Hand-over after the visit to the bridge authority's maintenance department

They look after steel truss bridges and inspect, repaint and re-bolt them from hired scaffolds. They want an under-deck maintenance traveller: a work platform that hangs under the deck overhang, drives along the span and lowers one suspended carrier beside the truss. We expect to build six a year, to order.

**What it runs on**
- Two IPE 240 beams (flange 120 mm wide, 9.8 mm thick), 2,330 mm between centres, their tops 1,500 mm under the floor beams. Their hangers are no wider than the flange. We may drill and mill the flanges.
- Slope along the bridge is up to 3%. The first track section is 5.6 m long and needs at least 2.5 m of travel.

**What it must do**
- Carry 450 kg in all: 250 kg in the carrier, at most 125 kg of that at either end, and 200 kg on the walkways.
- Lower the carrier 30 m, at 6 m/min or faster.
- Shift the carrier at least 0.8 m across the bridge.
- Travel at 15 m/min, and lock positively when parked.
- Let two people board the carrier from the walkway, and get down if power fails.
- Tilt no more than 14 degrees with one end loaded (EN 1808).
- Have guardrails at least 1,000 mm high wherever crew can stand, with one part that opens for handing over material. Crews wear harnesses.

**Limits**
- 1,500 kg empty, without the track.
- 5.8 m across the bridge, 3.2 m along it, and 3.0 m below the track's lower flange with the carrier up.
- There is no power on the bridge. It brings its own 480 V three-phase supply; consumption is up to 4.5 kW.
- Outdoors all year, with road salt dripping from the deck. Electrical equipment IP65.

Our shop saws, machines, cuts, forms and welds steel and aluminium. Outside firms do castings, forgings, gears, heat treatment, coatings, plastics and electronics.

**Design reasoning**

**What hangs from what**

I start with mass, because everything hangs. My first allowance is 1,100 kg for the traveller, or 1,470 kg with 370 kg of track. Adding up the groups (main frame 165, side frame 200, lower frame 325, carrier 246, trolleys and drives 350) gives about 1,300 kg. I use the heavier figure: with 450 kg of payload, 1,750 kg or 17.2 kN.

The work splits into three motions: along the bridge, across it, and down. I put them in that order. An outer frame travels, a lower frame traverses under one side of it, and the carrier hangs from a jib on the lower frame. Traversing the whole platform instead would need a second set of tracks on the bridge.

The outer frame has three long beams 1,024 mm apart, which carry two walkways. A cage, railed on three sides and level with them, stands at the outboard end and reaches 2.3 m beyond the outer track. With 200 kg at its very end, all on the middle beam, the bending at the sleeve hole nearest the track is 1,962 N x 2,220 mm. In 76 x 203 x 4.8 box tube, 108,900 mm³ net of the hole, that is 40 MPa before the frame's own weight. I allow 66 MPa beside a weld in 6061-T6, 0.6 of its softened yield of 110. A 76 mm square tube would see 143 MPa. Steel tube of the same walls would weigh nearly three times as much.

**Driving on a wet flange**

Four trolleys hang from the tracks, each with four 125 mm wheels and a 30 mm hanger pin that lets it rock. If one trolley takes half the machine, each wheel carries 2.2 kN, plus about 1.2 kN from the drive tyre's reaction. Two 6206 bearings per wheel, of 11 kN static rating each, take that easily.

The slope needs 17.2 x 0.03 = 0.52 kN, and rolling at 2% another 0.34. Driving the wheels of two trolleys on wet steel gives perhaps 8.6 x 0.1 = 0.86 kN, which leaves nothing for wind or starting. So two 200 mm polyurethane tyres are sprung up against the flange. The spring gives 110 N/mm x 20 mm, and the rocker multiplies it by 300/120 to 5.5 kN, less the rocker's weight. That leaves about 4.9 kN, so the rated pull needs a friction of 2.1 / (2 x 4.9) = 0.21, and slightly more in the direction that levers the tyres off the flange. A 0.75 kW motor through 60:1 turns each tyre at 29 rpm, which is 18.3 m/min.

With the carrier landed, a load in the cage can unload the inboard trolleys. The tyres hold the driven ones down, and the others have rollers 4 mm under the flange. For parking, a 16 mm spring-thrown bolt enters a 40 mm slot in each track, so it accepts 12 mm of error either way.

**The overhanging jib**

The rope hangs 597 mm inboard of the lower frame's last posts. Carrier and load weigh 496 kg, or 4.87 kN. The roller pairs are 2,160 mm apart, so the load lifts the outboard pair by 4.87 x 597 / 2,160 = 1.35 kN. The frame's own weight holds it down with about 1.6 kN. That margin is thin, so four keeper rollers run 3 mm under the rails. The inboard pair carries 7.8 kN. Such rollers would dent aluminium, so the rails are galvanised steel channels, bolted up through acetal pads that hold the two metals 3 mm apart, so that salt water drains from between them.

A 0.37 kW worm gearmotor drives a module 4 rack. It gives 1.5 kN, and 8 kN on rollers at 3% asks for 0.24. A chain would stretch and let the carrier surge.

The jib is 76 x 152 x 6.35 tube: 4,870 x 597 / 105,000 = 28 MPa.

**One rope, and people on it**

A winch on the jib would take its mass off the rope, but riders could not let themselves down. I put the hoist under the carrier's floor, where a hand lever frees its brake and a centrifugal brake limits the descent. Two ropes would keep the carrier level, but need two matched hoists and a wider jib. I accept one main rope and keep the tilt in hand.

The drum needs 4,870 N x 0.112 m = 545 N m on its top layer. A 1.5 kW motor through 130:1 gives 8.2 x 130 x 0.68, or about 720. At the 1,000 N m peak the key in the drum's hubs sees 2 x 1,000,000 / (50 x 3.5 x 136) = 84 MPa. The 8 mm rope breaks at 51 kN, 10.5 times the load. A second rope runs through an overspeed grab.

Gear case, winder and ladder all lie right of the rope, so an 11 kg steel bar balances them on the left. With 125 kg at the middle of one wing, the tangent of the tilt is 125 x 657 / (246 x 1,384 + 125 x 1,504), or 8.8 degrees. A switch stops the drives at 10.

To board, the lower frame runs outboard until the carrier's rear bay lies under a 680 x 590 mm hatch in the walkway. A probe on the jib enters a socket beside the carrier's mast and holds it square. The controls unlock the hatch only in that position, with the drives dead.

**Making six a year**

No piece earns tooling. Frames are sawn box tube, drilled in jigs and welded; plates are laser-cut; carrier rails are round tube, draw-bent or coped. Closed tubes get a vent hole for welding. Wheels, shafts and pins are turned. Trolley plates are galvanised S355. Gearmotors, rollers, rope gear, generator, enclosures and floor mesh are bought.

**Power that follows three motions**

A 6 kW generator and the control cabinet ride in the lower frame. Two cables hang in a loop to the outer frame and allow the traverse. A spring reel with 18 slip rings feeds the carrier over a sheave whose groove is 15 cable diameters across.

The frame is welded first, then trolleys, lower frame and carrier are fitted, and the whole is run onto the track's end. For service, floor panels beside the outer trolleys unscrew, the traverse drive draws out as one unit, and the generator slides out behind a removable end sheet.

**Check against the brief**

The model that follows has no rails yet close beside the outer track, no anemometer and no generator set to IP65, all named below; it isn't released without all three.

- **Track, travel:** met; IPE 240 at 2,330 mm, 3 m between buffers for the 2.5 asked, and 18.3 m/min for 15 with the carrier docked. Grip on the wet 3% slope is to be tested.
- **Payload:** to be proof-loaded; the working sums above stay within my allowance. If the grab catches at three times the load, the jib sees about 80 MPa, under 110 but over my 66, so before release it needs about a quarter more section modulus, or a grab shown to catch more softly. The grab is rated for 500 kg and 496 hang on it, so the finished carrier must be weighed.
- **30 m at 6 m/min:** met between the slow zones at the ends, with 7.4 m/min on the drum's first layer and 9.4 on the last; missed over the 1.9 m next to the dock, where I hold it to 1.2 for the riders' safety. The slow zone above the bottom stop misses it too, and its length is still to be set. I ask the buyer whether both may stand.
- **Shift across:** met; about 950 mm between limit switches, for 800.
- **Parking lock:** provided; to be tested.
- **Boarding, descent without power:** provided; to be tested.
- **Tilt:** not shown to stay within 14 degrees; 8.8 calculated with the load on the middle of the wing's floor, but 11.5 if it stands stiffly 1 m up, which would trip the drives, and over 14 from about 0.15 m further out. How much shorter the wings must be has to be worked out, then tested with riders.
- **Guardrails:** missed. Fixed rails stand 1,070 mm over the floor, on the walkways, in the cage and round the carrier, and the raised folding rail, which opens for handing over material, 1,020. The inboard end guard's top rail runs level to its end, as one that sloped down there would leave 0.3 m too low. But about 0.9 m of the right side, where the outer track passes, has no rail, and the left guard leaves 0.3 m open for the same track. Six harness eyes on the frame and two on the carrier don't make up for this. Both sides' rails must reach in to just clear the 120 mm hangers, with their last pieces bolted on, because the trolleys' side plates are lowered in there. How to carry those pieces on the right, where a fixed post would stand in the plates' way, and how to keep hands from the passing hangers have to be worked out.
- **Mass:** about 1,300 kg of the 1,500 allowed, met by estimate; to be weighed.
- **Envelope:** met; 5.2 m across at full traverse, 2.84 m along with the rail folded out, 2.67 m below the flange, within 5.8, 3.2 and 3.0. Headroom under the floor beams is 2.0 m on the walkways and in the cage. A cage floor 0.4 m higher would give more reach, but only 1.6 m of headroom wherever a beam passes over it.
- **Supply:** 480 V met; the consumption isn't shown, as my estimate with all motors drawing is 4.5 kW, right on the limit. It has to be added up from the motors' data, and the controls must keep drives from running together if it comes out higher.
- **IP65, salt:** missed by the generator set; one that reaches IP65 is still to be found. The rest is to be tested: the main boxes are IP66, and the braking resistor, cable reel, rope winder, gearmotors, connectors and sensors are ordered to IP65 or better. Where steel still lies straight on aluminium, as at the hoist guard's feet, the joints need pads or sealant.

A guard post must take a push of 890 N at its top rail. With no gusset this would buckle the top wall of the tube it stands on, and with one 250 mm high the post would see about 96 MPa where that ends, again over my allowance. So every post stands on a long beam, the cage's included, and its gusset is 12 mm thick and 470 high, which leaves 890 x 459 / 6,290 = 65 MPa. At four corner posts a knee rail lies in the way and the gusset stays at 250; there the rails must pass on about a third of the push. I estimate that this leaves about 60, which has to be worked out before release.

One weak spot remains. Away from the dock only its weight steadies the carrier, so wind will turn and swing it. Two lines go with it, counted in its payload: the crew ties it to the truss with them while it works, and unties it before it moves. It still needs an anemometer that keeps it from leaving the dock above a wind speed to be worked out, but leaves a crew already below free to go up or down.

design.py (build123d, millimetres) builds the pieces and their assembly, and ends with product, the parts list, where each made piece names the folder of its shop programs. Its other words: bodies: what moves as one, the first standing still; joins: how the copies of a body hold; joints: a tree, each at 0 in the pose drawn; stops: copies that meet at the end of a range; couples: gears, screws, belts and cables; springs: their two ends; cables: drawn only; order: each copy with the way it comes from, and how far; show: about six seconds of the product at work; stands: false if it is held, hung or bolted down; mounted: what a wall, door or bench holds; carries: the load of its use; yearly: how many are made in a year; spec: the ratings, loads, sizes and flows of such a product; drives: what moves each axis; tools: tool points with their payload. Part 1 of 7:

FILE: design.py
"""Under-deck bridge maintenance traveller with one suspended carrier.

X runs along the bridge, Y inboard across it, Z up. Three axes are driven: travel (X), traverse (Y) and hoist (Z).
"""
import math

from build123d import *


# Heights count from the underside of the long beams, which lies DECK above the carrier's skids.
TRAVEL, TRAVERSE, HOIST = (-1500, 1500), (-800, 200), (0, 30000)  # ranges of the axes

# Fasteners: across flats, head height, nut height
HEX = {5: (8, 3.5, 4.7), 8: (13, 5.3, 6.8), 10: (16, 6.4, 8.4), 12: (18, 7.5, 10.8), 16: (24, 10, 14.8), 20: (30, 12.5, 18), 24: (36, 15, 21.5)}
CLEAR = {3: 3.2, 5: 5.5, 6: 6.6, 8: 9, 10: 11, 12: 13.5, 16: 17.5, 20: 20.5, 24: 24.5}

# Aluminium stock: width, depth, wall
TUBE, LIGHT, BEAM_H = 76, 38, 203
BEAM, MAIN, SMALL, DEEP, STOUT = (TUBE, BEAM_H, 4.8), (TUBE, TUBE, 4.8), (LIGHT, LIGHT, 3.2), (TUBE, 152, 6.35), (120, 120, 6)
POST = (LIGHT, LIGHT, 4.8)  # guard posts and the carrier's sills have the thicker wall
PIPE, PIPE_WALL, PIPE_BEND, COPE_TRIM = 32, 3, 64, 8
SHEET, VENT, VENT_AT, DRAIN, TOE, RAIL_H = 3, 5, 60, 14, 100, 1070  # every welded tube has a vent
MESH_T, MESH_LONG, MESH_SHORT, MESH_OPEN = 5, 90, 45, 0.78  # expanded metal, drawn flattened

# Main frame and side frame
PITCH = 1024  # between the long beams
SPAN = PITCH - TUBE
MAIN_L, SIDE_Y, END_Y = 4900, 820, 882
TRACK_YS = (2300, 4630)
FRAME_END = TRACK_YS[1] + STOUT[0] / 2
BEARER_YS, WELL_Y, WELL_X = (1970, 2520, 3380), 4278, 620  # the well is the floor's opening round an inboard trolley
STRINGER_XS = (480, -405)
STRINGER_BAYS = [(END_Y + TUBE / 2, BEARER_YS[0] - LIGHT / 2), (BEARER_YS[0] + LIGHT / 2, TRACK_YS[0] - STOUT[0] / 2),
                 (TRACK_YS[0] + STOUT[0] / 2, BEARER_YS[1] - LIGHT / 2), (BEARER_YS[1] + LIGHT / 2, BEARER_YS[2] - LIGHT / 2),
                 (BEARER_YS[2] + LIGHT / 2, TRACK_YS[1] - STOUT[0] / 2)]
GAP_BAY, STUB_BAY = STRINGER_BAYS[1:3]
PANEL_LAP, PANEL_PLAY, KERB = LIGHT / 2, 2, (6, 40)  # a lift-out panel lies on half of its bearer, and a kerb carries its other edge
OUTER_FLOOR, LONG_FLOOR = (END_Y, BEARER_YS[0] - PANEL_PLAY), (BEARER_YS[1] + PANEL_PLAY, WELL_Y + LIGHT / 2)
END_FLOOR = (LONG_FLOOR[1], STRINGER_BAYS[4][1])
BEARER_Z, FLOOR_Z = TUBE - LIGHT / 2, TUBE + MESH_T
LEDGE, LEDGE_SCREW, TROLLEY_NOTCH = 20, 20, (316, 64)  # the two panels beside each outer trolley are screwed down, and lift out for its service
GLAND_PLATE_XS, GLAND_PLATE_T, GLAND_PLATE_YS = (290, STRINGER_XS[0] + LIGHT / 2), 6, (2425, 2470, 2425)  # three cables rise through this fixed piece of floor
SHORT_SPAN = PITCH - TUBE / 2 - GLAND_PLATE_XS[1]  # of the lift-out panel beside it
DRAIN_XS = (880, 940)
SHOE = (170, 50, 6)
GUSSET_T, GUSSET_NOSE, KNEE_GUSSET, KNEE_Y, BUFFER_GUSSET, BUFFER_GUSSET_Y = 8, 10, (150, BEAM_H - STOUT[1]), 50, (60, 100), 32

# Cage and guards
CAGE_L, CAGE_FLOOR, GUARD_TOP = 870, (TUBE / 2, END_Y), FLOOR_Z + RAIL_H
EDGE_X, INNER_X = PITCH + (TUBE - LIGHT) / 2, -(TUBE - LIGHT) / 2
CAGE_YS = (LIGHT / 2, CAGE_L - LIGHT / 2)
GUARD_RAIL_ZS = (600, GUARD_TOP - LIGHT / 2)
GUARD_Y, HINGE_YS = 1750, (2760, 4208)
KNEE_L = HINGE_YS[1] - HINGE_YS[0] - LIGHT
HINGE_Z, HINGE_POST_TOP, LOCK_RISE, HINGE_GAP, LOCK_PIN = 650, 760, 80, 2.8, 10
LOOP_W, LOOP_BRACE, SWAY_ANGLE = 470, 170, 24
ARM_YS = (HINGE_YS[0] - LIGHT - HINGE_GAP, HINGE_YS[1] + LIGHT + HINGE_GAP)
HINGE_STOP = (78, 40, 12)
TRACK_POST_YS = (TRACK_YS[0] - 165, TRACK_YS[0] + 165)  # the left guard opens only for the track and its hangers
POST_GUSSET, CORNER_GUSSET = (36, 470, 12), (36, 250, 12)  # a corner post's gusset ends under its knee rails
END_RAIL_Y, END_TOP_L, END_BRACE_X = 4140, 1000, 980  # the end guard keeps the crew from the inboard trolleys and their wells
LEFT_POST_YS = [y + LIGHT for y in HINGE_YS]
BARRIER_YS, BARRIER_Z, BARRIER_PLATE = (TRACK_YS[0] - 380, TRACK_YS[0] + 380), 380, (60, 222, 8)  # a light beam each side of the outer track stops the travel
REFLECTOR, REFLECTOR_SCREW = (50, 76, 6), 30

# Hatch: with the traverse at its outboard limit it lies over the docked carrier's rear bay, and only then is it unlocked. It is railed on three sides
PEN_YS = (3580, LEFT_POST_YS[1])
HATCH_XS, HATCH_YS, HATCH_T, HATCH_GAP = (-750, -TUBE / 2), (PEN_YS[0] + LIGHT / 2, PEN_YS[1] - LIGHT / 2), 6, 3
HEADER_X, HATCH_HINGE, HATCH_HINGE_X, HAND_HOLE = HATCH_XS[0] - 8, (16, 40, 8), 190, (110, 30)  # hinge: barrel, middle knuckle, pin
HATCH_Z = TUBE + HATCH_T + HATCH_HINGE[0] / 2
HATCH_BAYS = [(STRINGER_BAYS[4][0], PEN_YS[0]), (HATCH_YS[0] + LIGHT / 2, HATCH_YS[1] - LIGHT / 2), (PEN_YS[1], STRINGER_BAYS[4][1])]
HATCH_LOCK, HATCH_LOCK_X, HATCH_LOCK_SCREW, LOCK_PAD = (200, 40, 40), -200, (40, 10), (LIGHT, 12, 120)
TONGUE, TONGUE_X, TONGUE_FOOT, TONGUE_SCREW = (4, 24, 36), -130, (30, 60, 3), 21

# Track, IPE 240 of EN 10365, with its end stops and the buffers
TRACK_Z, TRACK_L, TRACK_H, TRACK_W, TRACK_WEB, TRACK_FLANGE, TRACK_ROOT = 350, 5600, 240, 120, 6.2, 9.8, 15
BUFFER_D, BUFFER_L, BUFFER_STUD, BUFFER_Z, BUFFER_PLATE, RANGER_Y = 50, 50, (10, 28), 275, (220, 115, 12), 75
END_STOP, END_STOP_BOLT = (150, 12, 240), (90, 38)  # angle: leg, wall, length; bolts: from its face, from the web
END_STOP_X = TRAVEL[1] + PITCH + TUBE / 2 + BUFFER_L
# The bridge's hangers take the top flange by four M16 each. They are no wider than it, and hold it 1,500 under the floor beams, which leaves 2,000 over the walkways
TRACK_HANGER_XS, TRACK_HANGER_BOLTS = (-2400, 0, 2400), (100, 2 * END_STOP_BOLT[1])
PARKING_SLOT = (40, 32, 7)  # along, across, deep: milled under the web at each parking place; a dog finds it within 12 either way

TROLLEY_X, PLATE_L, PLATE_T, PLATE_Y, PLATE_ZS = 820, 280, 12, 80, (20, 465)
PLATE_OUT = PLATE_Y + PLATE_T
WHEEL_D, WHEEL_RIM, WHEEL_X, WHEEL_LIP = 125, 150, 150, 54
WHEEL_ZS = (2, 13, 52)  # back, flange and front from the plate
WHEEL_ROOT = 0.8
LUG, LUG_X, LUG_GAP = (28, 15, 50), 245, 4  # the drop lugs also sweep the flange ahead of the wheels
PLATE_HEAD = LUG_X + LUG[0] / 2 + 8
WHEEL_Z = TRACK_Z + TRACK_FLANGE + WHEEL_D / 2
BEARING_BORE, BEARING_D, BEARING_W, BEARING_AT = 30, 62, 16, 14  # 6206 of ISO 15
BEARING_SEAT, JOURNAL = BEARING_D - 0.03, BEARING_BORE - 0.01  # both ground: N6 for the ring that turns, g6 for the one that stands
BEARING_END = BEARING_AT + 2 * BEARING_W
BORE_CLIP, SPINDLE_CLIP, SHAFT_CLIP = (65, 2, 2.15), (28.6, 1.5, 1.6), (33, 1.5, 1.6)  # DIN 472 and 471: groove, ring, groove width
STUD, STUD_L, SPINDLE_COLLAR = 20, 39, 38  # M20 ends of spindles and hanger pins
GUIDE_SHIM = (SPINDLE_COLLAR, CLEAR[STUD], 4)  # with it, the wheels on the outer track guide with 3 of play; those on the inner track float 7 to either side
KEY_SOCKET, KEY_PILOT = (8, 8), (8.2, 12)  # a hexagon key holds each spindle and pin while its nut is tightened
PIN_D, PIN_Z, HANGER_SLEEVE, HANGER_BUSH = 30, STOUT[1] / 2, (48, 5, 140), (56, 30)
HANGER_PLAY = 0.5  # between each bush and its side plate, so that the trolley rocks freely
TIE, TIE_BOLT = (60, 30), 16
TYRE_D, TREAD_W, HUB_D, HUB_W = 200, 50, 170, 60
TYRE_Z = TRACK_Z - TYRE_D / 2
PIVOT_X, PIVOT_Z, PIVOT_D, PIVOT_BUSH, PIVOT_PLAY = 120, 300, 20, (24, 32, 1.5), 0.5
ARM_Y = PLATE_OUT + PIVOT_PLAY + PIVOT_BUSH[2]
ARM_OUT = ARM_Y + PLATE_T
SPRING_X, SEAT_Z, SPRING_WIRE, SPRING_D, SPRING_COILS, SPRING_FREE, SPRING_L = -180, 150, 8, 50, 5, 100, 80  # 5 kN on the tyre
ROCKER_BAR_Z, SPRING_ROD_L = 315, 200  # the spring's nut backs off 26, which frees the tyre for towing
SPRING_Z, SPRING_CUP = ROCKER_BAR_Z - TIE[1] / 2 - SPRING_L, (54, 6, 32, 14, 17)
SPRING_NUT_Z = SPRING_Z - SPRING_CUP[1] - HEX[16][2]
CLAMP_Z, CLAMP_GAP, UPLIFT_X, UPLIFT_GAP, UPLIFT_SPACER = 325, 2, 66, 4, (45, 10, 14)
PARKING_BOLT, DOG_D, DOG_PLUNGER = (56, 110, 24), 16, (26, -70, -40)  # solenoid: diameter, length, thread; plunger: diameter, from, to
HOOD, HOOD_Z, HOOD_BEND, HOOD_SCREW, HOOD_NUT_WAY = (PLATE_HEAD + 5, 70, 137), 366, 4, (60, 430), 44  # inside: half length, depth, height; 6 over the flange
NIP_PLATE, NIP_X = (2 * PLATE_Y - 12, TRACK_Z - STOUT[1] - 6, 6), 138  # one closes each end of a trolley, to 6 from its plates and the track
SHAFT_D, KEY, SMALL_KEY = 35, (10, 8, 50, 5), (8, 7, 25, 4)  # DIN 6885 A: width, height, length, depth in the shaft
DRIVE_SHAFT, GEAR_AXIS = (-250, 152), 80  # the motor stands GEAR_AXIS from the gear flange
FLANGE_D, FLANGE_PCD, FLANGE_SPIGOT, UNIT_BOLTS = 200, 165, 130, 92  # IEC 60072 FF165; UCF207 bolt square
TRAVEL_MOTOR, TRAVERSE_MOTOR, HOIST_MOTOR = (156, 210), (138, 180), (176, 270)  # diameter and length of the finned frame
TRAVEL_RATIO, TRAVERSE_RATIO, HOIST_RATIOS = 60, 100, (10, 13)  # both of the hoist's worms run back under load
TRAVEL_NECK, WORM_NECK, WORM_CENTRES, WORM_AXIS, BRAKE_L, COWL_L = 140, 85, 50, 46, 60, 140

# Lower frame
LOW_Z, LOW_YS, POST_YS, POST_TOP, SHEET_TOP = -1220, (1690, 4060), (1728, 2298, 3888), -110, -560
LOW_FLOOR = LOW_Z + TUBE
LOW_CROSS_YS = (*POST_YS[:2], LOW_YS[1] - TUBE / 2)
LOW_BEARER_YS, LOW_STRINGER_X = (1935, 2065, 2755, 2915, 3430), -430
LOW_BAYS = [(POST_YS[1] + TUBE / 2, LOW_BEARER_YS[2] - LIGHT / 2), (LOW_BEARER_YS[3] + LIGHT / 2, LOW_BEARER_YS[4] - LIGHT / 2),
            (LOW_BEARER_YS[4] + LIGHT / 2, LOW_YS[1] - TUBE)]
LOW_MESH_Y = LOW_BEARER_YS[4] + MESH_SHORT
SIDE_BAYS = [b - a - TUBE for a, b in zip(POST_YS, POST_YS[1:])]
SHEET_H, STRAP, STRAP_YS = SHEET_TOP - LIGHT - LOW_FLOOR, (40, 12), (3470, 3800)
JIB_Z, ANCHOR_Z, ANCHOR_T, ANCHOR_PIN, ANCHOR_BUSH = -175, -70, 20, 20, 25  # each rope has a plate of its own, lapped on a side of the jib
ANCHOR_NOSE, ANCHOR_LAP, JIB_SETBACK, PIN_CLIP = 35, 220, 45, (19, 1.2, 1.3)  # DIN 471: groove, ring, groove width
TOP_SWITCH, TOP_SWITCH_AT, TOP_SWITCH_SCREW = (50, 70, 40), (-85, -45), 17  # from the main rope's pin
STRIKER_ROD, STRIKER_RING, STRIKER_Z, STRIKER_LIFT = 12, (90, 40, 6), -250, 45
SHEAVE_D, SHEAVE_W, SHEAVE_GROOVE, SHEAVE_Z = 265, 30, 225, -160  # the groove's root is 15 cable diameters
SHEAVE_KEEPER, KEEPER_ANGLES, SHEAVE_PEG = (135, 6, 4), (-12, 102), (8, 19)  # keeper: inside radius, wall, cheeks; peg: diameter, from the axis
# The probe squares the carrier over the last 720 of its lift, and keeps it level while the crew boards
PROBE, PROBE_L, PROBE_PIN, PROBE_NOSE, PROBE_CONE = (60, 8), 835, (6, 20), (64, 20, 40), (16, 100)  # pin: diameter, from the end; nose: diameter, land, spigot; cone: tip, length
DOCK_LUG, DOCK_SWITCH_AT = (110, 50, 8), (-475, 4310)  # the dock switch looks down on the head plate
END_SHEET_SCREWS = (60, SHEET_H / 2, SHEET_H - 60)  # the end sheet unscrews to let the generator out

# Traverse
CHANNEL, CHANNEL_YS, CHANNEL_INSET, PAD_T = (100, 50, 8), (840, 4200), 12, 3
CHANNEL_BOLT_YS = [980 + 620 * k for k in range(6)]
CHANNEL_SLEEVE, RACK_SLEEVE, BOLT_SLEEVE, SLEEVE_PLAY = (20, 3.5), (16, 2.5), (13, 2), 0.2
ROLLER_D, ROLLER_W, ROLLER_COLLAR, ROLLER_STUD, ROLLER_STUD_L, ROLLER_PLATE_T, KEEPER_Y = 62, 29, 0.8, 24, 49.5, 20, 85  # KR 62 of ISO 7063
ROLLER_WASHER, SIDE_PLAY, KEEPER_GAP = (44, 25, 4), 2, 3
CHANNEL_BACK = TUBE / 2 - ROLLER_WASHER[2] - SIDE_PLAY - CHANNEL[1]  # from the beam's middle toward the lower frame's
CHANNEL_Z = -PAD_T - CHANNEL[0] / 2
ROLLER_Z = -PAD_T - CHANNEL[0] + CHANNEL[2] + ROLLER_D / 2
KEEPER_Z = -PAD_T - CHANNEL[0] - KEEPER_GAP - ROLLER_D / 2
UPLIFT_Z = TRACK_Z - UPLIFT_GAP - ROLLER_D / 2
STOP_BLOCK = (40, 40, 30)
STOP_YS = (POST_YS[0] + TRAVERSE[0] - (ROLLER_D + STOP_BLOCK[0]) / 2, POST_YS[2] + TRAVERSE[1] + (ROLLER_D + STOP_BLOCK[0]) / 2)
MODULE, PINION_TEETH, RACK_TEETH, GEAR_W, RACK_H, BACKLASH, PINION_BORE = 4, 24, 93, 30, 40, 0.6, 25
TOOTH = math.pi * MODULE
RACK_L, RACK_X, RACK_Z = RACK_TEETH * TOOTH, -PITCH + TUBE / 2 + PAD_T, -4
PINION_Y, PINION_Z = 3690, RACK_Z - MODULE * PINION_TEETH / 2
RACK_Y = PINION_Y - 70.5 * TOOTH
RACK_BOLTS, RACK_BOLT_Z = [130 + 300 * k for k in range(4)], 17
DRIVE_PLATE_X, DRIVE_PLATE_T, WORM_PCD, WORM_SPIGOT = -940, 12, 85, 70
MOTOR_PLATE_BOLTS, MESH_SETTING = [(x, z) for x in (-100, 100) for z in (-50, 26)], 4  # slots let the pinion be set 4 up or down
PINION_WAY = 116  # motor plate, gearmotor and pinion draw out as one through the gear plate
SENSOR_Y, SENSOR_Z, SENSOR_REACH = 110, 15, 18  # each limit switch runs off the rack's end about 25 before the stop
BOARDING = round(RACK_Y - PINION_Y + SENSOR_Y)  # the traverse at its outboard limit switch
GUARD_Z, GUARD_R = RACK_Z - MODULE - 5, MODULE * (PINION_TEETH + 2) / 2 + 6
PINION_GUARD = (GUARD_R, GUARD_Z - PINION_Z + GUARD_R, 40, 46)

# Carrier; its own origin is midway between the wings, under the floor
ROPE_X, CARRIER_Y, CARRIER_Z, CARRIER_TURN, ROPE_D = -400, 4445, -1850, 3, 8
HANG_Y = 40  # anchor and fairlead stand this far toward the rear bay, over the empty carrier's centre of mass
HANG_AT = (round(HANG_Y * math.sin(math.radians(CARRIER_TURN))), HANG_Y)
SAFETY_X, JIB_X = TUBE + ANCHOR_T, ROPE_X + (TUBE + ANCHOR_T) / 2
BAY_X, BAY_YS, BAY_SPLIT, BAY_FLOOR_T, BAY_POST_YS = 348, (-253, 508), 250, 6, (-170, 425)
BAND_HS, MID_RAIL, TOP_RAIL = (250, 500, 150), 540, RAIL_H - 10  # bands: front, rear, wing
WING_XS, WING_Y, WING_POST_XS, WING_CORNER = (408, 910), 228, (440, 835), 60
SILL_Y, SILL_L = 235, 1860
SKID_X, SKID_Z, SKID_BEND, SKID_BAR_Y, SKID_HEEL, GUARD_HOOP_Y = 215, -450, 100, -115, 310, 150
STIRRUP_X, STIRRUP_Y, HEAD_Z = BAY_X - PIPE, 60, 1420
MAST, MAST_Y, MAST_FOOT_XS, MAST_FOOT = (127, TUBE, 3.2), 23, (-185, 135), (136, 12)  # it encloses the main rope, and takes the grab's pull down to the hoist bearers
HEAD_XS, HEAD_YS, HEAD_T, HEAD_GLAND_X, HEAD_EYE_XS = (-155, 218), (-80, 115), 20, 183, (-130, -95)
FAIRLEAD, FAIRLEAD_BOLTS, FAIRLEAD_ROLLER, FAIRLEAD_ZS = (100, 150, 132), (72, 126), (60, 36, 12), (38, 96)
FAIRLEAD_MOUTH = (30, 56, 8)  # width, length, corner; the rope touches only the rollers when the carrier tilts
WINDER_D, WINDER_W, WINDER_R, WINDER_Z = 290, 90, 105, 560  # its motor winds in through a slip clutch, which keeps 300 to 500 N in the safety rope both ways
WINDER_CLUTCH, WINDER_WORM, WINDER_MOTOR = (140, 20), (110, 100, 104), (100, 180, -40)  # motor: diameter, length, off the axis
DOCK_AT, DOCK_SOCKET, DOCK_STAY_Z, DOCK_STAY_T = (40, -152), (90, 3, 710), 800, 8  # the socket takes the probe
FUNNEL, FUNNEL_BORE, FUNNEL_SPIGOT, FUNNEL_SCREW, FUNNEL_THREAD = (130, 45), 78, 15, 54, (17, 21)  # thread: tapped, drilled
RUNG, RUNG_L, RUNG_PITCH, RUNGS, TREAD = (25, 25, 3), 320, 292, 6, (100, 12)  # the ladder stands in the rear bay; its next step is the middle beam
LADDER_X, LADDER_Y = BAY_X - (PIPE + STRAP[0]) / 2, MAST_Y + STIRRUP_Y + PIPE / 2 + STRAP[1] + RUNG_L / 2
RUNG_ZS = [BAY_FLOOR_T + RUNG_PITCH * k for k in range(1, RUNGS + 1)]
OVERHEAD_X, SENSOR_LUG, SENSOR_LUG_AT = 780, (64, 50, 8), 36  # three switches look up from the top rails
# Gear case, winder and ladder lie right of the rope; a steel bar behind the left wing's end posts balances them
TRIM_BAR, TRIM_L, TRIM_BRACKET_T, TRIM_BOLT, TRIM_THREAD = (50, 80), 350, 8, 120, (20, 26)  # bolt: from the middle; thread: tapped, drilled
TILT_SWITCH, TILT_FLANGE, TILT_SCREW, TILT_AT = (60, 50, 36), (96, 6), 38, (-125, MAST_Y)  # it stands on the mast's foot
TILT_PEG = (5, 20, 5)  # two pegs square it with the carrier: hole, from the middle, length
DECK = PIPE / 2 - SKID_Z - CARRIER_Z
WING_END = WING_POST_XS[1] + PIPE / 2 + PIPE_BEND
WING_HOOP = [(WING_POST_XS[0], -WING_Y, SHEET), (WING_POST_XS[0], -WING_Y, TOP_RAIL), (WING_END, -WING_Y, TOP_RAIL),
             (WING_END, WING_Y, TOP_RAIL), (WING_POST_XS[0], WING_Y, TOP_RAIL), (WING_POST_XS[0], WING_Y, SHEET)]
BAY_MIDDLE, BAY_HALF = sum(BAY_YS) / 2, (BAY_YS[1] - BAY_YS[0]) / 2
BAY_RAIL = [(-BAY_X, 0, 0), (-BAY_X, BAY_HALF, 0), (BAY_X, BAY_HALF, 0), (BAY_X, 0, 0)]
STIRRUP = [(-STIRRUP_X, 0, BAY_FLOOR_T), (-STIRRUP_X, 0, 1150), (-140, 0, HEAD_Z - PIPE / 2), (140, 0, HEAD_Z - PIPE / 2),
           (STIRRUP_X, 0, 1150), (STIRRUP_X, 0, BAY_FLOOR_T)]
FOOT_T, FOOT_BOLT = 6, 36  # the guard is of steel, which keeps the weight low, and unbolts to free the hoist
SKID = [(0, -SILL_Y, -LIGHT - FOOT_T), (0, -SILL_Y, SKID_Z), (0, SKID_HEEL, SKID_Z), (0, SKID_HEEL, -FOOT_T)]
GUARD_HOOP = [(-BAY_X, 0, -FOOT_T), (-BAY_X, 0, SKID_Z + PIPE), (BAY_X, 0, SKID_Z + PIPE), (BAY_X, 0, -FOOT_T)]

# Hoist
DRUM_X, DRUM_Y, DRUM_Z, DRUM_W, BARREL, DRUM_FLANGE, DRUM_HUB, ROPE_PACK = -60, 140, -230, 120, (168, 8), (280, 8), (80, 85, 22), 232
CHEEK_XS, HOIST_ANGLE, CHEEK_BOLT_YS, CHEEK_BOLT_Z = (-150, 90), (70, 8), (35, 105, 175), -42
HOIST_FACE = CHEEK_XS[1] + PLATE_T
DRUM_SHAFT_D, DRUM_KEY, DRUM_CLIP = 50, (14, 9, 160, 5.5), (47, 2, 2.15)  # DIN 6885 A and DIN 471
DRUM_SHAFT, DRUM_TAPER = (-220, 285), (-135, -110)  # past the drum it carries no torque, and tapers to the flange bearing's bore
DRUM_ENDS = (DRUM_X - DRUM_FLANGE[1] - DRUM_HUB[2], DRUM_X + DRUM_W + DRUM_FLANGE[1] + DRUM_HUB[2])
DRUM_SPACER = (DRUM_SHAFT_D + 10, 4.5, HOIST_FACE - DRUM_ENDS[1] - 0.5)
ROPE_CLAMP, ROPE_CLAMP_R, ROPE_CLAMP_ANGLES = (36, 30, 12), 118, (40, 65)  # the rope's plain end leaves by a slot in the flange and is clamped outside it
CAM_SWITCH, CAM_HUB, CAM_BOLT = (90, 110, 70), (48, 28), 86
LEVER_AT, LEVER_BAR, LEVER_TOP, LEVER_SWING, LEVER_SLOT = 26, 12, 300, 8, (64, 20)  # the brake's hand release, up through the floor
LEVER_GRIP, LEVER_GUARD, LEVER_LOCK_Z = 18, (37, 130, 30, 320), 275  # a pin through the guard lies in the lever's way until it is drawn
HOIST_CASE_W, LAY_DROP, LAY_Z, FIRST_CENTRES = 190, 118, 120, 56
HOIST_JOURNAL = 70  # outside of the reducer's hollow shaft
DRUM_KEY_XS = (DRUM_X + DRUM_W / 2, HOIST_FACE + HOIST_CASE_W / 2)  # one key runs through both hubs, the other through the hollow shaft
MOTOR_X, MOTOR_Y, MOTOR_Z = 160, -100, DRUM_Z - LAY_DROP + FIRST_CENTRES
ROPE_R, LEVER_X = (ROPE_PACK - ROPE_D) / 2, MOTOR_X - HOIST_MOTOR[1] - LEVER_AT

# Electrics
CABINET, CABINET_Y, CABINET_Z = (600, 500, 190), 3722, -800
DRIVE_BOX, DRIVE_BOX_X, DRIVE_BOX_BOLT = (820, 410, 220), -PITCH / 2 - 2.5 * MESH_LONG, 1.5 * MESH_LONG
BOX_WALL, LID_H, LID_INSET, BOSS_H = 2, 20, 14, 14
PANEL, PANEL_T, PANEL_SCREWS, STRAP_SCREW_Y = (530, 400), 6, (490, 360), 140
EARTH_LUG_T, LID_BOSS_Z, STATION_EARTH, FRAME_EARTH = 1.5, 8, (44, -108), (125, -130)  # M6 earth screws
DIN_L, DIN_SCREW, DIN_YS = 460, 215, (165, 60, -65)  # top hat rail 35 x 7.5 of IEC 60715
DEVICES = {"Phase monitor": (22, 90, 90), "Contactor": (45, 78, 88), "Power supply": (55, 110, 110), "Heater": (50, 80, 60), "Control battery": (104, 110, 110),
           "Controller": (200, 100, 75), "Safety relay": (45, 100, 115), "Terminal block": (400, 55, 48), "Inverter": (90, 170, 150)}  # width, height, depth
RESISTOR, RESISTOR_AT, RESISTOR_SCREW, RESISTOR_GLAND_X = (240, 60, 30), (160, 120), 132, 275  # over the drive box, on the long sheet, which cools it
LID_HINGE, LID_HINGE_YS = (14, 30, 6), (-180, 120)  # barrel, length of a half, pin
DRIP_RIM, BREATHER, BREATHER_AT = (5, 10), (110, 45, 14), (-245, 95)
BOARD, BOARD_HOLES, BOARD_AT, STANDOFF = (230, 60, 1.6), [(x, y) for x in (-110, 0, 110) for y in (-25, 25)], (-105, -160), 12
BOARD_PLUGS = {"supply": (-92, 21), "switches 1": (-33, 21), "switches 2": (55, 21), "controller 1": (-33, -21), "controller 2": (55, -21)}
GLAND_XS, GLAND_Z, BOX_GLAND_XS = [-180 + 60 * k for k in range(7)], 40, (-165, -55, 55, 165)
SOCKET_X, SOCKET_Z, SOCKET_POST_YS, SOCKET_YS, SOCKET_ANGLE = 205, -200, (3525, 3931), [3420 + 105 * k for k in range(7)], (60, 6)
SOCKET_FOOT, SOCKET_FOOT_SCREW, BACKSHELL_L = (470, 50, 6), 150, 60
# No plug fits another's socket: each has its key at an angle of its own, and those of 24 V have a smaller shell
COUPLING_CODES = {"Supply": (480, 0), "Inverter": (480, 90), "Return": (480, 180), "Jib": (24, 45), "Reel": (24, 135), "Walkway": (24, 225), "Travel": (480, 270)}
COUPLING_SHELLS, COUPLING_KEY = {480: 48, 24: 40}, (5, 3)
GENERATOR_XS, GENERATOR_YS, TANK_TOP = (-900, -360), LOW_BEARER_YS[1:3], 570
FILLER_AT, FILLER_Z, FILLER_HOSE, FILLER_SCREW, FILLER_LUG = (-530, 2620), -70, (60, 50), 45, (120, 6)  # a hose leads up from the tank to just under the floor
DECK_PLATE_AT, DECK_RING, DECK_BORE = (FILLER_AT[0], FILLER_AT[1] + BOARDING), (240, 200, 4, 10), 180  # over the filler when the crew boards; ring: flange, cut, over, under
STATION, STATION_PLATE, STATION_FOOT, STATION_SCREW, STATION_Z = (100, 190, 70), (120, 240, 8), 5, 105, 860
STATION_GLAND, STATION_ENTRIES = (26, 20, 35), [(22, -1), (-22, -1), (22, 1)]  # diameter, length, height; across, and at which end
SWITCH_BOX, SWITCH_BOX_X, SWITCH_BOX_ZS = (100, 190, 90), -1034, (-310, -680)  # isolator and breaker, in reach of the docked carrier's left wing
FLOOR_GLANDS = [(60 - STIRRUP_X, MOTOR_Y - 60 * k) for k in range(2)]  # M25 x 1.5, for the cam switch and the hoist motor
JUNCTION, JUNCTION_X, JUNCTION_Y, JUNCTION_Z, JUNCTION_GLANDS = (190, 100, 80), 330, 3600, 250, (-70, -35, 0, 35, 70)  # on trolley beam, jib and carrier
REEL_D, REEL_W, REEL_HUB_L, REEL_PLATE, REEL_BOLTS, REEL_CABLE = 430, 110, 290, (130, 240, 12), 80, 15
REEL_AT = (JIB_X + TUBE / 2 + REEL_PLATE[2], 3400, -235)
REEL_PACK, REEL_MIDDLE = REEL_D - 40, 30 + REEL_W / 2  # the spool's middle is in line with the sheave

RIGHT, LEFT, IN, OUT, UP, DOWN = (1, 0, 0), (-1, 0, 0), (0, 1, 0), (0, -1, 0), (0, 0, 1), (0, 0, -1)
BOTH = (-1, 1)
ON_BASE = (Align.CENTER, Align.CENTER, Align.MIN)


# ---------------------------------------------------------------- patterns and profiles

def corners(w, h, centre=(0, 0)):
    return [(centre[0] + a * w / 2, centre[1] + b * h / 2) for a in BOTH for b in BOTH]


def bolt_circle(d, centre=(0, 0)):
    return corners(d / math.sqrt(2), d / math.sqrt(2), centre)


def stepped(start, *steps, lead=1):
    """Outline (radius, z) of a shaft from its steps (diameter, end), with a lead-in on each free edge."""
    points, z = [], start
    for k, (d, end) in enumerate(steps):
        r = d / 2
        points += [(r - lead, z), (r, z + lead)] if k == 0 or steps[k - 1][0] < d else [(r, z)]
        points += [(r, end - lead), (r - lead, end)] if k == len(steps) - 1 or steps[k + 1][0] < d else [(r, end)]
        z = end
    return points


def bored(d, start, end, lead=1):
    """Outline of a plain bore with a lead-in at each mouth."""
    return [(d / 2 + lead, start), (d / 2, start + lead), (d / 2, end - lead), (d / 2 + lead, end)]


WHEEL_OUTSIDE = stepped(WHEEL_ZS[0], (WHEEL_RIM, WHEEL_ZS[1]), (WHEEL_D, WHEEL_ZS[2]), lead=2)
WHEEL_INSIDE = [*bored(BEARING_SEAT, WHEEL_ZS[0], BEARING_END)[:2], (BEARING_SEAT / 2, BEARING_END), (WHEEL_LIP / 2, BEARING_END), (WHEEL_LIP / 2, WHEEL_ZS[2])]
WHEEL_GROOVE = (BORE_CLIP[0], BEARING_AT - BORE_CLIP[2], BEARING_AT)
SPINDLE = stepped(-STUD_L - GUIDE_SHIM[2], (STUD, 0), (SPINDLE_COLLAR, BEARING_AT), (JOURNAL, BEARING_END + 6))
SPINDLE_GROOVE = (SPINDLE_CLIP[0], BEARING_END, BEARING_END + SPINDLE_CLIP[2])
PIN_FIT = PIN_D - 0.2
HANGER_PIN = stepped(-PLATE_Y - STUD_L, (STUD, -PLATE_Y), (PIN_FIT, PLATE_Y), (STUD, PLATE_Y + STUD_L))
PIVOT_END = ARM_OUT + 0.5
PIVOT_PIN = stepped(-PIVOT_END - 28, (16, -PIVOT_END), (PIVOT_D - 0.1, -PLATE_Y), (PIN_D, PLATE_Y), (PIVOT_D - 0.1, PIVOT_END), (16, PIVOT_END + 28), lead=0.8)
SPINDLE_SOCKETS, HANGER_SOCKETS, PIVOT_SOCKETS = [SPINDLE[0][1]], *([pin[0][1], pin[-1][1]] for pin in (HANGER_PIN, PIVOT_PIN))
BUSH_FLANGE, BUSH_SEAT = PLATE_Y - HANGER_PLAY - HANGER_SLEEVE[2] / 2, HANGER_SLEEVE[0] - 2 * HANGER_SLEEVE[1] - 0.3
BUSH_OUTSIDE, BUSH_INSIDE = stepped(0, (HANGER_BUSH[0], BUSH_FLANGE), (BUSH_SEAT, BUSH_FLANGE + HANGER_BUSH[1])), bored(PIN_D, 0, BUSH_FLANGE + HANGER_BUSH[1])
CUP_OUTSIDE, CUP_INSIDE = stepped(0, SPRING_CUP[:2], SPRING_CUP[2:4], lead=0.5), bored(SPRING_CUP[4], 0, SPRING_CUP[3], 0.5)
SHAFT_FIT, DRUM_FIT = (d - 0.04 for d in (SHAFT_D, DRUM_SHAFT_D))
DRIVE_SHAFT_OUTSIDE = stepped(DRIVE_SHAFT[0], (SHAFT_FIT, DRIVE_SHAFT[1]))
DRUM_SHAFT_OUTSIDE = [*stepped(DRUM_SHAFT[0], (SHAFT_FIT, DRUM_TAPER[0]))[:2], (SHAFT_FIT / 2, DRUM_TAPER[0]),
                      (DRUM_FIT / 2, DRUM_TAPER[1]), *stepped(DRUM_TAPER[1], (DRUM_FIT, DRUM_SHAFT[1]))[2:]]
TYRE_GROOVES = [(SHAFT_CLIP[0], z, z + SHAFT_CLIP[2]) for z in (-HUB_W / 2 - SHAFT_CLIP[2], HUB_W / 2)]
DRUM_GROOVE = (DRUM_CLIP[0], DRUM_ENDS[0] - DRUM_CLIP[2], DRUM_ENDS[0])
DRIVE_KEY_YS = (0, -ARM_OUT - GEAR_AXIS)
DRUM_HUB_OUTSIDE, DRUM_HUB_INSIDE = stepped(0, (DRUM_HUB[0] + 10, DRUM_HUB[2]), (DRUM_HUB[0] - 0.4, DRUM_HUB[1])), bored(DRUM_SHAFT_D, 0, DRUM_HUB[1])
PINION_TIP = MODULE * (PINION_TEETH + 2) / 2
PINION_OUTSIDE, PINION_INSIDE = [(PINION_TIP, 0), (PINION_TIP, GEAR_W)], bored(PINION_BORE, 0, GEAR_W, 0.5)
NOSE_OUTSIDE = [(PROBE_CONE[0] / 2, -PROBE_NOSE[1] - PROBE_CONE[1]),
                *stepped(-PROBE_NOSE[1] - 1, (PROBE_NOSE[0], 0), (PROBE[0] - 2 * PROBE[1] - 0.4, PROBE_NOSE[2]))[1:]]
DOCK_BORE = DOCK_SOCKET[0] - 2 * DOCK_SOCKET[1]
FUNNEL_OUTSIDE = stepped(-FUNNEL_SPIGOT, (DOCK_BORE - 0.4, 0), FUNNEL, lead=0.5)
FUNNEL_INSIDE = [*bored(FUNNEL_BORE, -FUNNEL_SPIGOT, 9)[:3], (FUNNEL[0] / 2 - 4, FUNNEL[1])]


# ---------------------------------------------------------------- features

def rod(d, start, way, length, mode=Mode.ADD):
    """A cylinder from a point along a direction, in the part being built."""
    add(Solid.make_cylinder(d / 2, length, Plane(start, z_dir=way)), mode=mode)


def hole(d, start, way, depth):
    rod(d, start, way, depth, Mode.SUBTRACT)


def block(xs, ys, zs, radius=0, mode=Mode.ADD):
    """A box between two values on each axis, its edges rounded."""
    box = Solid.make_box(xs[1] - xs[0], ys[1] - ys[0], zs[1] - zs[0], Plane((xs[0], ys[0], zs[0])))
    add(box.fillet(radius, box.edges()) if radius else box, mode=mode)


def about(size, middle=0):
    return middle - size / 2, middle + size / 2


def keyway_top(bore, key):
    return bore / 2 + key[1] - key[3] + 0.3


def keyway(bore, key, zs):
    block((0, keyway_top(bore, key)), about(key[0]), zs, mode=Mode.SUBTRACT)


# ---------------------------------------------------------------- families of pieces

def box_tube(stock, length, holes=(), mitres=(0, 0)):
    """Box tube along X from 0, vented underneath. holes: (diameter, start, way, depth)."""
    w, h, wall = stock
    a, b = (math.tan(math.radians(m)) * w / 2 for m in mitres)
    with BuildPart() as tube:
        with BuildSketch():
            Polygon((-a, -w / 2), (length - b, -w / 2), (length + b, w / 2), (a, w / 2), align=None)
        extrude(amount=h / 2, both=True)
        with BuildSketch(Plane.YZ.offset(-w)):
            Rectangle(w - 2 * wall, h - 2 * wall)
        extrude(amount=length + 2 * w, mode=Mode.SUBTRACT)
        for drilled in [(VENT, (VENT_AT, 0, -h / 2), UP, wall), *holes]:
            hole(*drilled)
    return tube.part


def bar(w, h, length, holes=()):
    """Flat bar along X from 0."""
    with BuildPart() as flat:
        with BuildSketch(Plane.YZ):
            Rectangle(w, h)
        extrude(amount=length)
        for drilled in holes:
            hole(*drilled)
    return flat.part


def angle_bar(leg, wall, length, holes=()):
    """Equal angle along X from 0, its legs along Y and Z."""
    with BuildPart() as angle:
        with BuildSketch(Plane.YZ):
            Polygon((0, 0), (leg, 0), (leg, wall), (wall, wall), (wall, leg), (0, leg), align=None)
        extrude(amount=length)
        for drilled in holes:
            hole(*drilled)
    return angle.part


def ring(outside, bore, height):
    with BuildPart() as part:
        with BuildSketch():
            Circle(outside / 2)
            Circle(bore / 2, mode=Mode.SUBTRACT)
        extrude(amount=height)
    return part.part


def sleeve(d, wall, length):
    return ring(d, d - 2 * wall, length)


def coped_pipe(length, both_ends=True):
    """Carrier tube along X, coped to cross tubes whose axes lie at length, and at 0."""
    start = COPE_TRIM if both_ends else 0
    with BuildPart() as pipe:
        with BuildSketch(Plane.YZ.offset(start)):
            Circle(PIPE / 2)
            Circle(PIPE / 2 - PIPE_WALL, mode=Mode.SUBTRACT)
        extrude(amount=length - COPE_TRIM - start)
        for x in (0, length)[not both_ends:]:
            hole(PIPE, (x, 0, -PIPE), UP, 2 * PIPE)
        hole(VENT, (VENT_AT, 0, 0), DOWN, PIPE)
    return pipe.part


def pipe_vent(route):
    """Where a bent tube's vent leaves its axis, and which way."""
    a, b, c = (Vector(p) for p in route[:3])
    return a + (b - a).normalized() * VENT_AT, (b - a).cross(c - b).normalized()


def bent_pipe(route, radius):
    with BuildPart() as pipe:
        with BuildLine() as path:
            FilletPolyline(*route, radius=radius)
        with BuildSketch(Plane(route[0], z_dir=Vector(route[1]) - Vector(route[0]))):
            Circle(PIPE / 2)
            Circle(PIPE / 2 - PIPE_WALL, mode=Mode.SUBTRACT)
        sweep(path=path.wire())
        hole(VENT, *pipe_vent(route), PIPE)
    return pipe.part


def plate(outline, thickness, holes=(), windows=()):
    """Flat plate on z = 0. outline: (x, y, corner radius), anticlockwise; holes: (d, x, y); windows: (x, y, w, h, radius)."""
    with BuildPart() as part:
        with BuildSketch() as sketch:
            Polygon(*[p[:2] for p in outline], align=None)
            for x, y, radius in outline:
                if radius:
                    fillet(sketch.vertices().sort_by_distance((x, y, 0))[0], radius)
            for d, x, y in holes:
                with Locations((x, y)):
                    Circle(d / 2, mode=Mode.SUBTRACT)
            for x, y, w, h, radius in windows:
                with Locations((x, y)):
                    RectangleRounded(w, h, radius, mode=Mode.SUBTRACT)
        extrude(amount=thickness)
    return part.part


def oblong(xs, ys, radius=0):
    return [(xs[0], ys[0], radius), (xs[1], ys[0], radius), (xs[1], ys[1], radius), (xs[0], ys[1], radius)]


def panel(w, h, thickness, holes=(), radius=0):
    return plate(oblong(about(w), about(h), radius), thickness, holes)


def band(half, depth, radius, height):
    """Toe band rolled to a U that opens toward -Y; half, depth and radius are inside sizes."""
    with BuildPart() as part:
        with BuildSketch():
            RectangleRounded(2 * (half + SHEET), 2 * (depth + SHEET), radius + SHEET)
            RectangleRounded(2 * half, 2 * depth, radius, mode=Mode.SUBTRACT)
            Rectangle(4 * half, 2 * depth, align=(Align.CENTER, Align.MAX), mode=Mode.SUBTRACT)
        extrude(amount=height)
    return part.part

def mesh(w, length, cuts=(), holes=()):
    """Expanded metal with a diamond at its middle, banded at its edge, its cuts (x, y, w, h) and its screw holes."""
    nx, ny = int((w - 12) // MESH_LONG), int((length - 12) // MESH_SHORT)
    banded = [(about(a + 12, x), about(b + 12, y)) for x, y, a, b in (*cuts, *[(*p, 10, 10) for p in holes])]

    def in_band(points):
        xs, ys = zip(*points)
        return any(min(xs) < x1 and max(xs) > x0 and min(ys) < y1 and max(ys) > y0 for (x0, x1), (y0, y1) in banded)

    openings = []
    for i in range(-nx, nx + 1):
        for j in range(-ny + (i + ny) % 2, ny + 1, 2):
            tips = [(i + a * MESH_OPEN, j + b * MESH_OPEN) for a, b in ((1, 0), (0, 1), (-1, 0), (0, -1))]
            kept = [(u * MESH_LONG / 2, v * MESH_SHORT / 2) for u, v in tips if abs(u) <= nx and abs(v) <= ny]
            kept = [p for p in kept if not in_band([p])]
            if len(kept) > 2 and not in_band(kept):
                openings.append(Wire.make_polygon(kept[::-1]))
    with BuildSketch() as blank:
        Rectangle(w, length)
        for x, y, a, b in cuts:
            with Locations((x, y)):
                Rectangle(a, b, mode=Mode.SUBTRACT)
        for p in holes:
            with Locations(p):
                Circle(CLEAR[6] / 2, mode=Mode.SUBTRACT)
    with BuildPart() as floor:
        extrude(Face(blank.face().outer_wire(), [*blank.face().inner_wires(), *openings]), amount=MESH_T, dir=UP, clean=False)
    return floor.part


def turned(outside, inside=None, grooves=(), recesses=(), key_seats=(), keyed=False, shaft=SHAFT_D, key=KEY):
    """A piece of revolution about Z. Grooves and recesses: (diameter, from, to). Key seats and the keyway face +X."""
    ends = outside[0][1], outside[-1][1]
    with BuildPart() as part:
        with BuildSketch(Plane.XZ):
            Polygon(*outside, *reversed(inside or [(0, z) for z in ends]), align=None)
            for d, z0, z1 in grooves:
                Polygon((d / 2, z0), (d, z0), (d, z1), (d / 2, z1), align=None, mode=Mode.SUBTRACT)
        revolve(axis=Axis.Z)
        for d, z0, z1 in recesses:
            hole(d, (0, 0, z0), UP, z1 - z0)
        for z in key_seats:
            with BuildSketch(Plane((shaft / 2 - key[3], 0, z), x_dir=UP, z_dir=RIGHT)):
                SlotOverall(key[2], key[0])
            extrude(amount=key[1], mode=Mode.SUBTRACT)
        if keyed:
            keyway(shaft, key, ends)
    return part.part


def socketed(pin, ends):
    """A turned pin with a hexagon socket in each end (z) that is named."""
    with BuildPart() as part:
        add(pin)
        for z in ends:
            inward = DOWN if z > 0 else UP
            hole(KEY_PILOT[0], (0, 0, z), inward, KEY_PILOT[1])
            with BuildSketch(Plane((0, 0, z), x_dir=RIGHT, z_dir=inward)):
                RegularPolygon(KEY_SOCKET[0] / 2, 6, major_radius=False)
            extrude(amount=KEY_SOCKET[1], mode=Mode.SUBTRACT)
    return part.part


def parallel_key(key, shaft):
    """Drawn where it sits on a shaft along Z."""
    with BuildPart() as part:
        with BuildSketch(Plane((shaft / 2 - key[3], 0, 0), x_dir=UP, z_dir=RIGHT)):
            SlotOverall(key[2], key[0])
        extrude(amount=key[1])
    return part.part


def circlip(outside, bore, thickness):
    with BuildPart() as clip:
        add(ring(outside, bore, thickness))
        block((0, outside), about(bore / 6), (0, thickness), mode=Mode.SUBTRACT)
    return clip.part


def hex_bolt(d, length):
    with BuildPart() as bolt:
        with BuildSketch():
            RegularPolygon(HEX[d][0] / 2, 6, major_radius=False)
        extrude(amount=HEX[d][1])
        rod(d, (0, 0, 0), DOWN, length)
    return bolt.part


def hex_nut(d, locking=False, thin=False):
    flats, height = HEX[d][0], d / 2 if thin else HEX[d][2]
    with BuildPart() as nut:
        with BuildSketch():
            RegularPolygon(flats / 2, 6, major_radius=False)
        extrude(amount=height)
        if locking:
            rod(0.87 * flats, (0, 0, height), UP, 0.3 * d)
        hole(d, (0, 0, 0), UP, 2 * height)
    return nut.part


def round_screw(d, length, head, height):
    with BuildPart() as screw:
        Cylinder(head / 2, height, align=ON_BASE)
        rod(d, (0, 0, 0), DOWN, length)
        with BuildSketch(Plane.XY.offset(height)):
            RegularPolygon(0.4 * d, 6, major_radius=False)
        extrude(amount=-height / 2, mode=Mode.SUBTRACT)
    return screw.part


def motor_stator(d, length):
    """Finned frame with end shields and windings, along Z from its flange; the terminal box faces +X."""
    with BuildPart() as stator:
        with BuildSketch():
            Circle(d / 2 - 10)
            with PolarLocations(d / 2 - 7, 24):
                Rectangle(12, 4)
        extrude(amount=length)
        for z in (0, length - 16):
            rod(d, (0, 0, z), UP, 16)
        block((d / 2 - 22, d / 2 + 42), about(90), about(100, length / 2), 6)
        hole(d / 2 + 1, (0, 0, 24), UP, length - 48)
        hole(20.1, (0, 0, 0), UP, length)
    return stator.part


def motor_rotor(d, length, nose):
    """Shaft with its first pinion or worm, the cage rotor and the fan."""
    with BuildPart() as rotor:
        rod(20, (0, 0, -nose), UP, nose + length + COWL_L - 12)
        rod(d / 2, (0, 0, 24.5), UP, length - 49)
        with BuildSketch(Plane.XY.offset(length + COWL_L - 34)):
            with PolarLocations(d / 5, 7):
                Rectangle(2 * d / 5, 3)
        extrude(amount=20)
    return rotor.part


def motor_brake(d):
    """Spring-set disc brake: friction plate, armature and magnet."""
    return turned(stepped(0, (0.78 * d, 10), (0.66 * d, 20), (0.78 * d, BRAKE_L)), bored(20.4, 0, BRAKE_L))


def fan_cowl(d):
    with BuildPart() as cowl:
        Cylinder(d / 2, COWL_L, align=ON_BASE)
        fillet(cowl.edges().sort_by(Axis.Z)[-1], 14)
        offset(amount=-2, openings=cowl.faces().sort_by(Axis.Z)[0])
        with BuildSketch(Plane.XY.offset(COWL_L)):
            with PolarLocations(d / 4, 12):
                SlotOverall(d / 5, 7)
        extrude(amount=-2, mode=Mode.SUBTRACT)
    return cowl.part


def gear_flange():
    """Output flange on z = 0 with its spigot and four tapped holes, in the part being built."""
    rod(FLANGE_D, (0, 0, 0), UP, 14)
    rod(FLANGE_SPIGOT, (0, 0, 0), DOWN, 3.5)
    for x, y in bolt_circle(FLANGE_PCD):
        hole(10, (x, y, 0), UP, 14)


def hollow_output(length, wheel, zs, journal=50, shaft=SHAFT_D, key=KEY):
    """A reducer's keyed hollow shaft with its last wheel."""
    with BuildPart() as output:
        rod(journal, (0, 0, 0), UP, length)
        rod(wheel, (0, 0, zs[0]), UP, zs[1] - zs[0])
        rod(journal + 10, (0, 0, 30.2), UP, length - 60.4)
        hole(shaft, (0, 0, 0), UP, length)
        keyway(shaft, key, (0, length))
    return output.part


def lid_screws(size):
    return corners(size[0] - 2 * LID_INSET, size[1] - 2 * LID_INSET)


def earth_spot(size):
    return size[0] / 2 - 100, 24 - size[1] / 2


def enclosure(size, bosses, boss_thread, fixings, entries, foot=0):
    """IP66 box on its back, with tapped entries (d, x, z) in its +Y wall. Only the glands' holes go through; every screw's hole is blind."""
    w, h, depth = size
    with BuildPart() as box:
        with BuildSketch():
            RectangleRounded(w, h, 8)
        extrude(amount=depth)
        with BuildSketch(Plane.XY.offset(BOX_WALL)):
            Rectangle(w - 2 * BOX_WALL, h - 2 * BOX_WALL)
            with Locations(*corners(w, h)):
                RectangleRounded(2 * LID_INSET + 16, 2 * LID_INSET + 16, 8, mode=Mode.SUBTRACT)
        extrude(amount=depth, mode=Mode.SUBTRACT)
        for x, y in lid_screws(size):
            hole(6, (x, y, depth), DOWN, 18)
        for d, (x, y) in [(6, earth_spot(size)), *[(boss_thread, p) for p in bosses]]:
            rod(16, (x, y, 0), UP, BOSS_H)
            hole(d, (x, y, BOSS_H), DOWN, BOSS_H - BOX_WALL)
        for x, y in fixings:
            rod(20, (x, y, -foot), UP, foot + BOSS_H)
            hole(8, (x, y, -foot), UP, foot + BOSS_H - BOX_WALL)
        for d, x, z in entries:
            rod(d + 12, (x, h / 2, z), OUT, 12 if d > 8 else BOSS_H)
            hole(d, (x, h / 2, z), OUT, 12)
    return box.part


def enclosure_lid(size):
    # Its foamed-in gasket, which runs inside the screws, isn't drawn
    w, h, _ = size
    with BuildPart() as lid:
        with BuildSketch():
            RectangleRounded(w, h, 8)
        extrude(amount=LID_H)
        fillet(lid.edges().group_by(Axis.Z)[-1], 4)
        block(about(w - 2 * LID_INSET - 16), about(h - 12), (0, LID_H - BOX_WALL), mode=Mode.SUBTRACT)
        for x, y in lid_screws(size):
            hole(CLEAR[6], (x, y, 0), UP, LID_H)
        rod(14, (*earth_spot(size), LID_BOSS_Z), UP, LID_H - LID_BOSS_Z)
        hole(6, (*earth_spot(size), LID_BOSS_Z), UP, LID_H - LID_BOSS_Z - BOX_WALL)
    return lid.part


def rail_device(name):
    """Panel gear whose foot clips round a top hat rail along X; z = 0 is the rail's back."""
    w, h, depth = DEVICES[name]
    with BuildPart() as device:
        block(about(w), about(h), (3, 0.7 * depth), 1.5)
        block(about(w - 2), about(0.55 * h), (10, depth), 1.5)
        block(about(w), about(33.4), (0, 7.5), mode=Mode.SUBTRACT)
        block(about(w), about(35), (6.5, 7.5), mode=Mode.SUBTRACT)
    return device.part


def barrel_switch(d, front, back):
    """Threaded sensor with its lock nut on z = 0; it looks along -Z."""
    with BuildPart() as switch:
        with BuildSketch():
            RegularPolygon(d / 2 + 3, 6, major_radius=False)
        extrude(amount=4)
        rod(d, (0, 0, -front), UP, front + back)
    return switch.part


def eye_bolt(length):
    with BuildPart() as eye:
        rod(30, (0, 0, 0), UP, 14)
        with Locations(Plane((0, 0, 36), z_dir=RIGHT)):
            Torus(22, 6)
        rod(12, (0, 0, 0), DOWN, length)
    return eye.part


# ---------------------------------------------------------------- main frame and side frame

def length_of(bay):
    return bay[1] - bay[0]


def channel_sleeve_holes(start, side):
    return [(CHANNEL_SLEEVE[0] + SLEEVE_PLAY, (y - start, side * CHANNEL_INSET, BEAM_H / 2), DOWN, BEAM_H) for y in CHANNEL_BOLT_YS]


def drains(stock):
    return [(DRAIN, (x - TUBE / 2, 0, -stock[1] / 2), UP, stock[2]) for x in DRAIN_XS]


def for_sleeves(*xs):
    return [(BOLT_SLEEVE[0] + SLEEVE_PLAY, (x, 0, LIGHT / 2), DOWN, LIGHT) for x in xs]


def hinge_holes(x):
    return [(12.5, (x, -LIGHT / 2, 0), IN, LIGHT), (LOCK_PIN + 0.5, (x + LOCK_RISE, -LIGHT / 2, 0), IN, LIGHT)]


def make_outer_beam():
    return box_tube(BEAM, MAIN_L)


def make_middle_beam():
    return box_tube(BEAM, FRAME_END, channel_sleeve_holes(0, 1))


def make_side_beam():
    for_rack = [(RACK_SLEEVE[0] + SLEEVE_PLAY, (RACK_Y + y - SIDE_Y, -TUBE / 2, RACK_BOLT_Z - BEAM_H / 2), IN, TUBE) for y in RACK_BOLTS]
    return box_tube(BEAM, FRAME_END - SIDE_Y, channel_sleeve_holes(SIDE_Y, -1) + for_rack)


def make_beam_cap():
    return panel(TUBE, BEAM_H, SHEET)


def make_tube_cap():
    return panel(TUBE, TUBE, SHEET)


def make_post_cap():
    return panel(LIGHT, LIGHT, SHEET)


def make_cross_member():
    return box_tube(MAIN, SPAN)


def make_end_member():
    return box_tube(MAIN, SPAN, drains(MAIN))


def make_trolley_beam():
    for_sleeve = (HANGER_SLEEVE[0] + SLEEVE_PLAY, (TROLLEY_X - TUBE / 2, -STOUT[0] / 2, 0), IN, STOUT[0])
    return box_tube(STOUT, SPAN, [for_sleeve, *drains(STOUT)])


def make_hanger_sleeve():
    return sleeve(*HANGER_SLEEVE)


def make_channel_sleeve():
    return sleeve(*CHANNEL_SLEEVE, BEAM_H)


def make_rack_sleeve():
    return sleeve(*RACK_SLEEVE, TUBE)


def make_bolt_sleeve():
    return sleeve(*BOLT_SLEEVE, LIGHT)


def gusset(base, height, thickness=GUSSET_T):
    return plate([(0, 0, 0), (base, 0, 0), (base, GUSSET_NOSE, 0), (GUSSET_NOSE, height, 0), (0, height, 0)], thickness)


def make_knee_gusset():
    """Leads the trolley beams' bending through the middle beam's top wall."""
    return gusset(*KNEE_GUSSET)


def make_buffer_gusset():
    return gusset(*BUFFER_GUSSET)


def make_bearer():
    return box_tube(SMALL, SPAN)


def make_well_bearer():
    return box_tube(SMALL, PITCH - TUBE / 2 - WELL_X + LIGHT / 2)


def make_well_trimmer():
    return box_tube(SMALL, length_of(END_FLOOR))


def make_outer_stringer():
    return box_tube(SMALL, length_of(STRINGER_BAYS[0]))


def make_gap_stringer():
    return box_tube(SMALL, length_of(GAP_BAY))


def make_stub_stringer():
    return box_tube(SMALL, length_of(STUB_BAY))
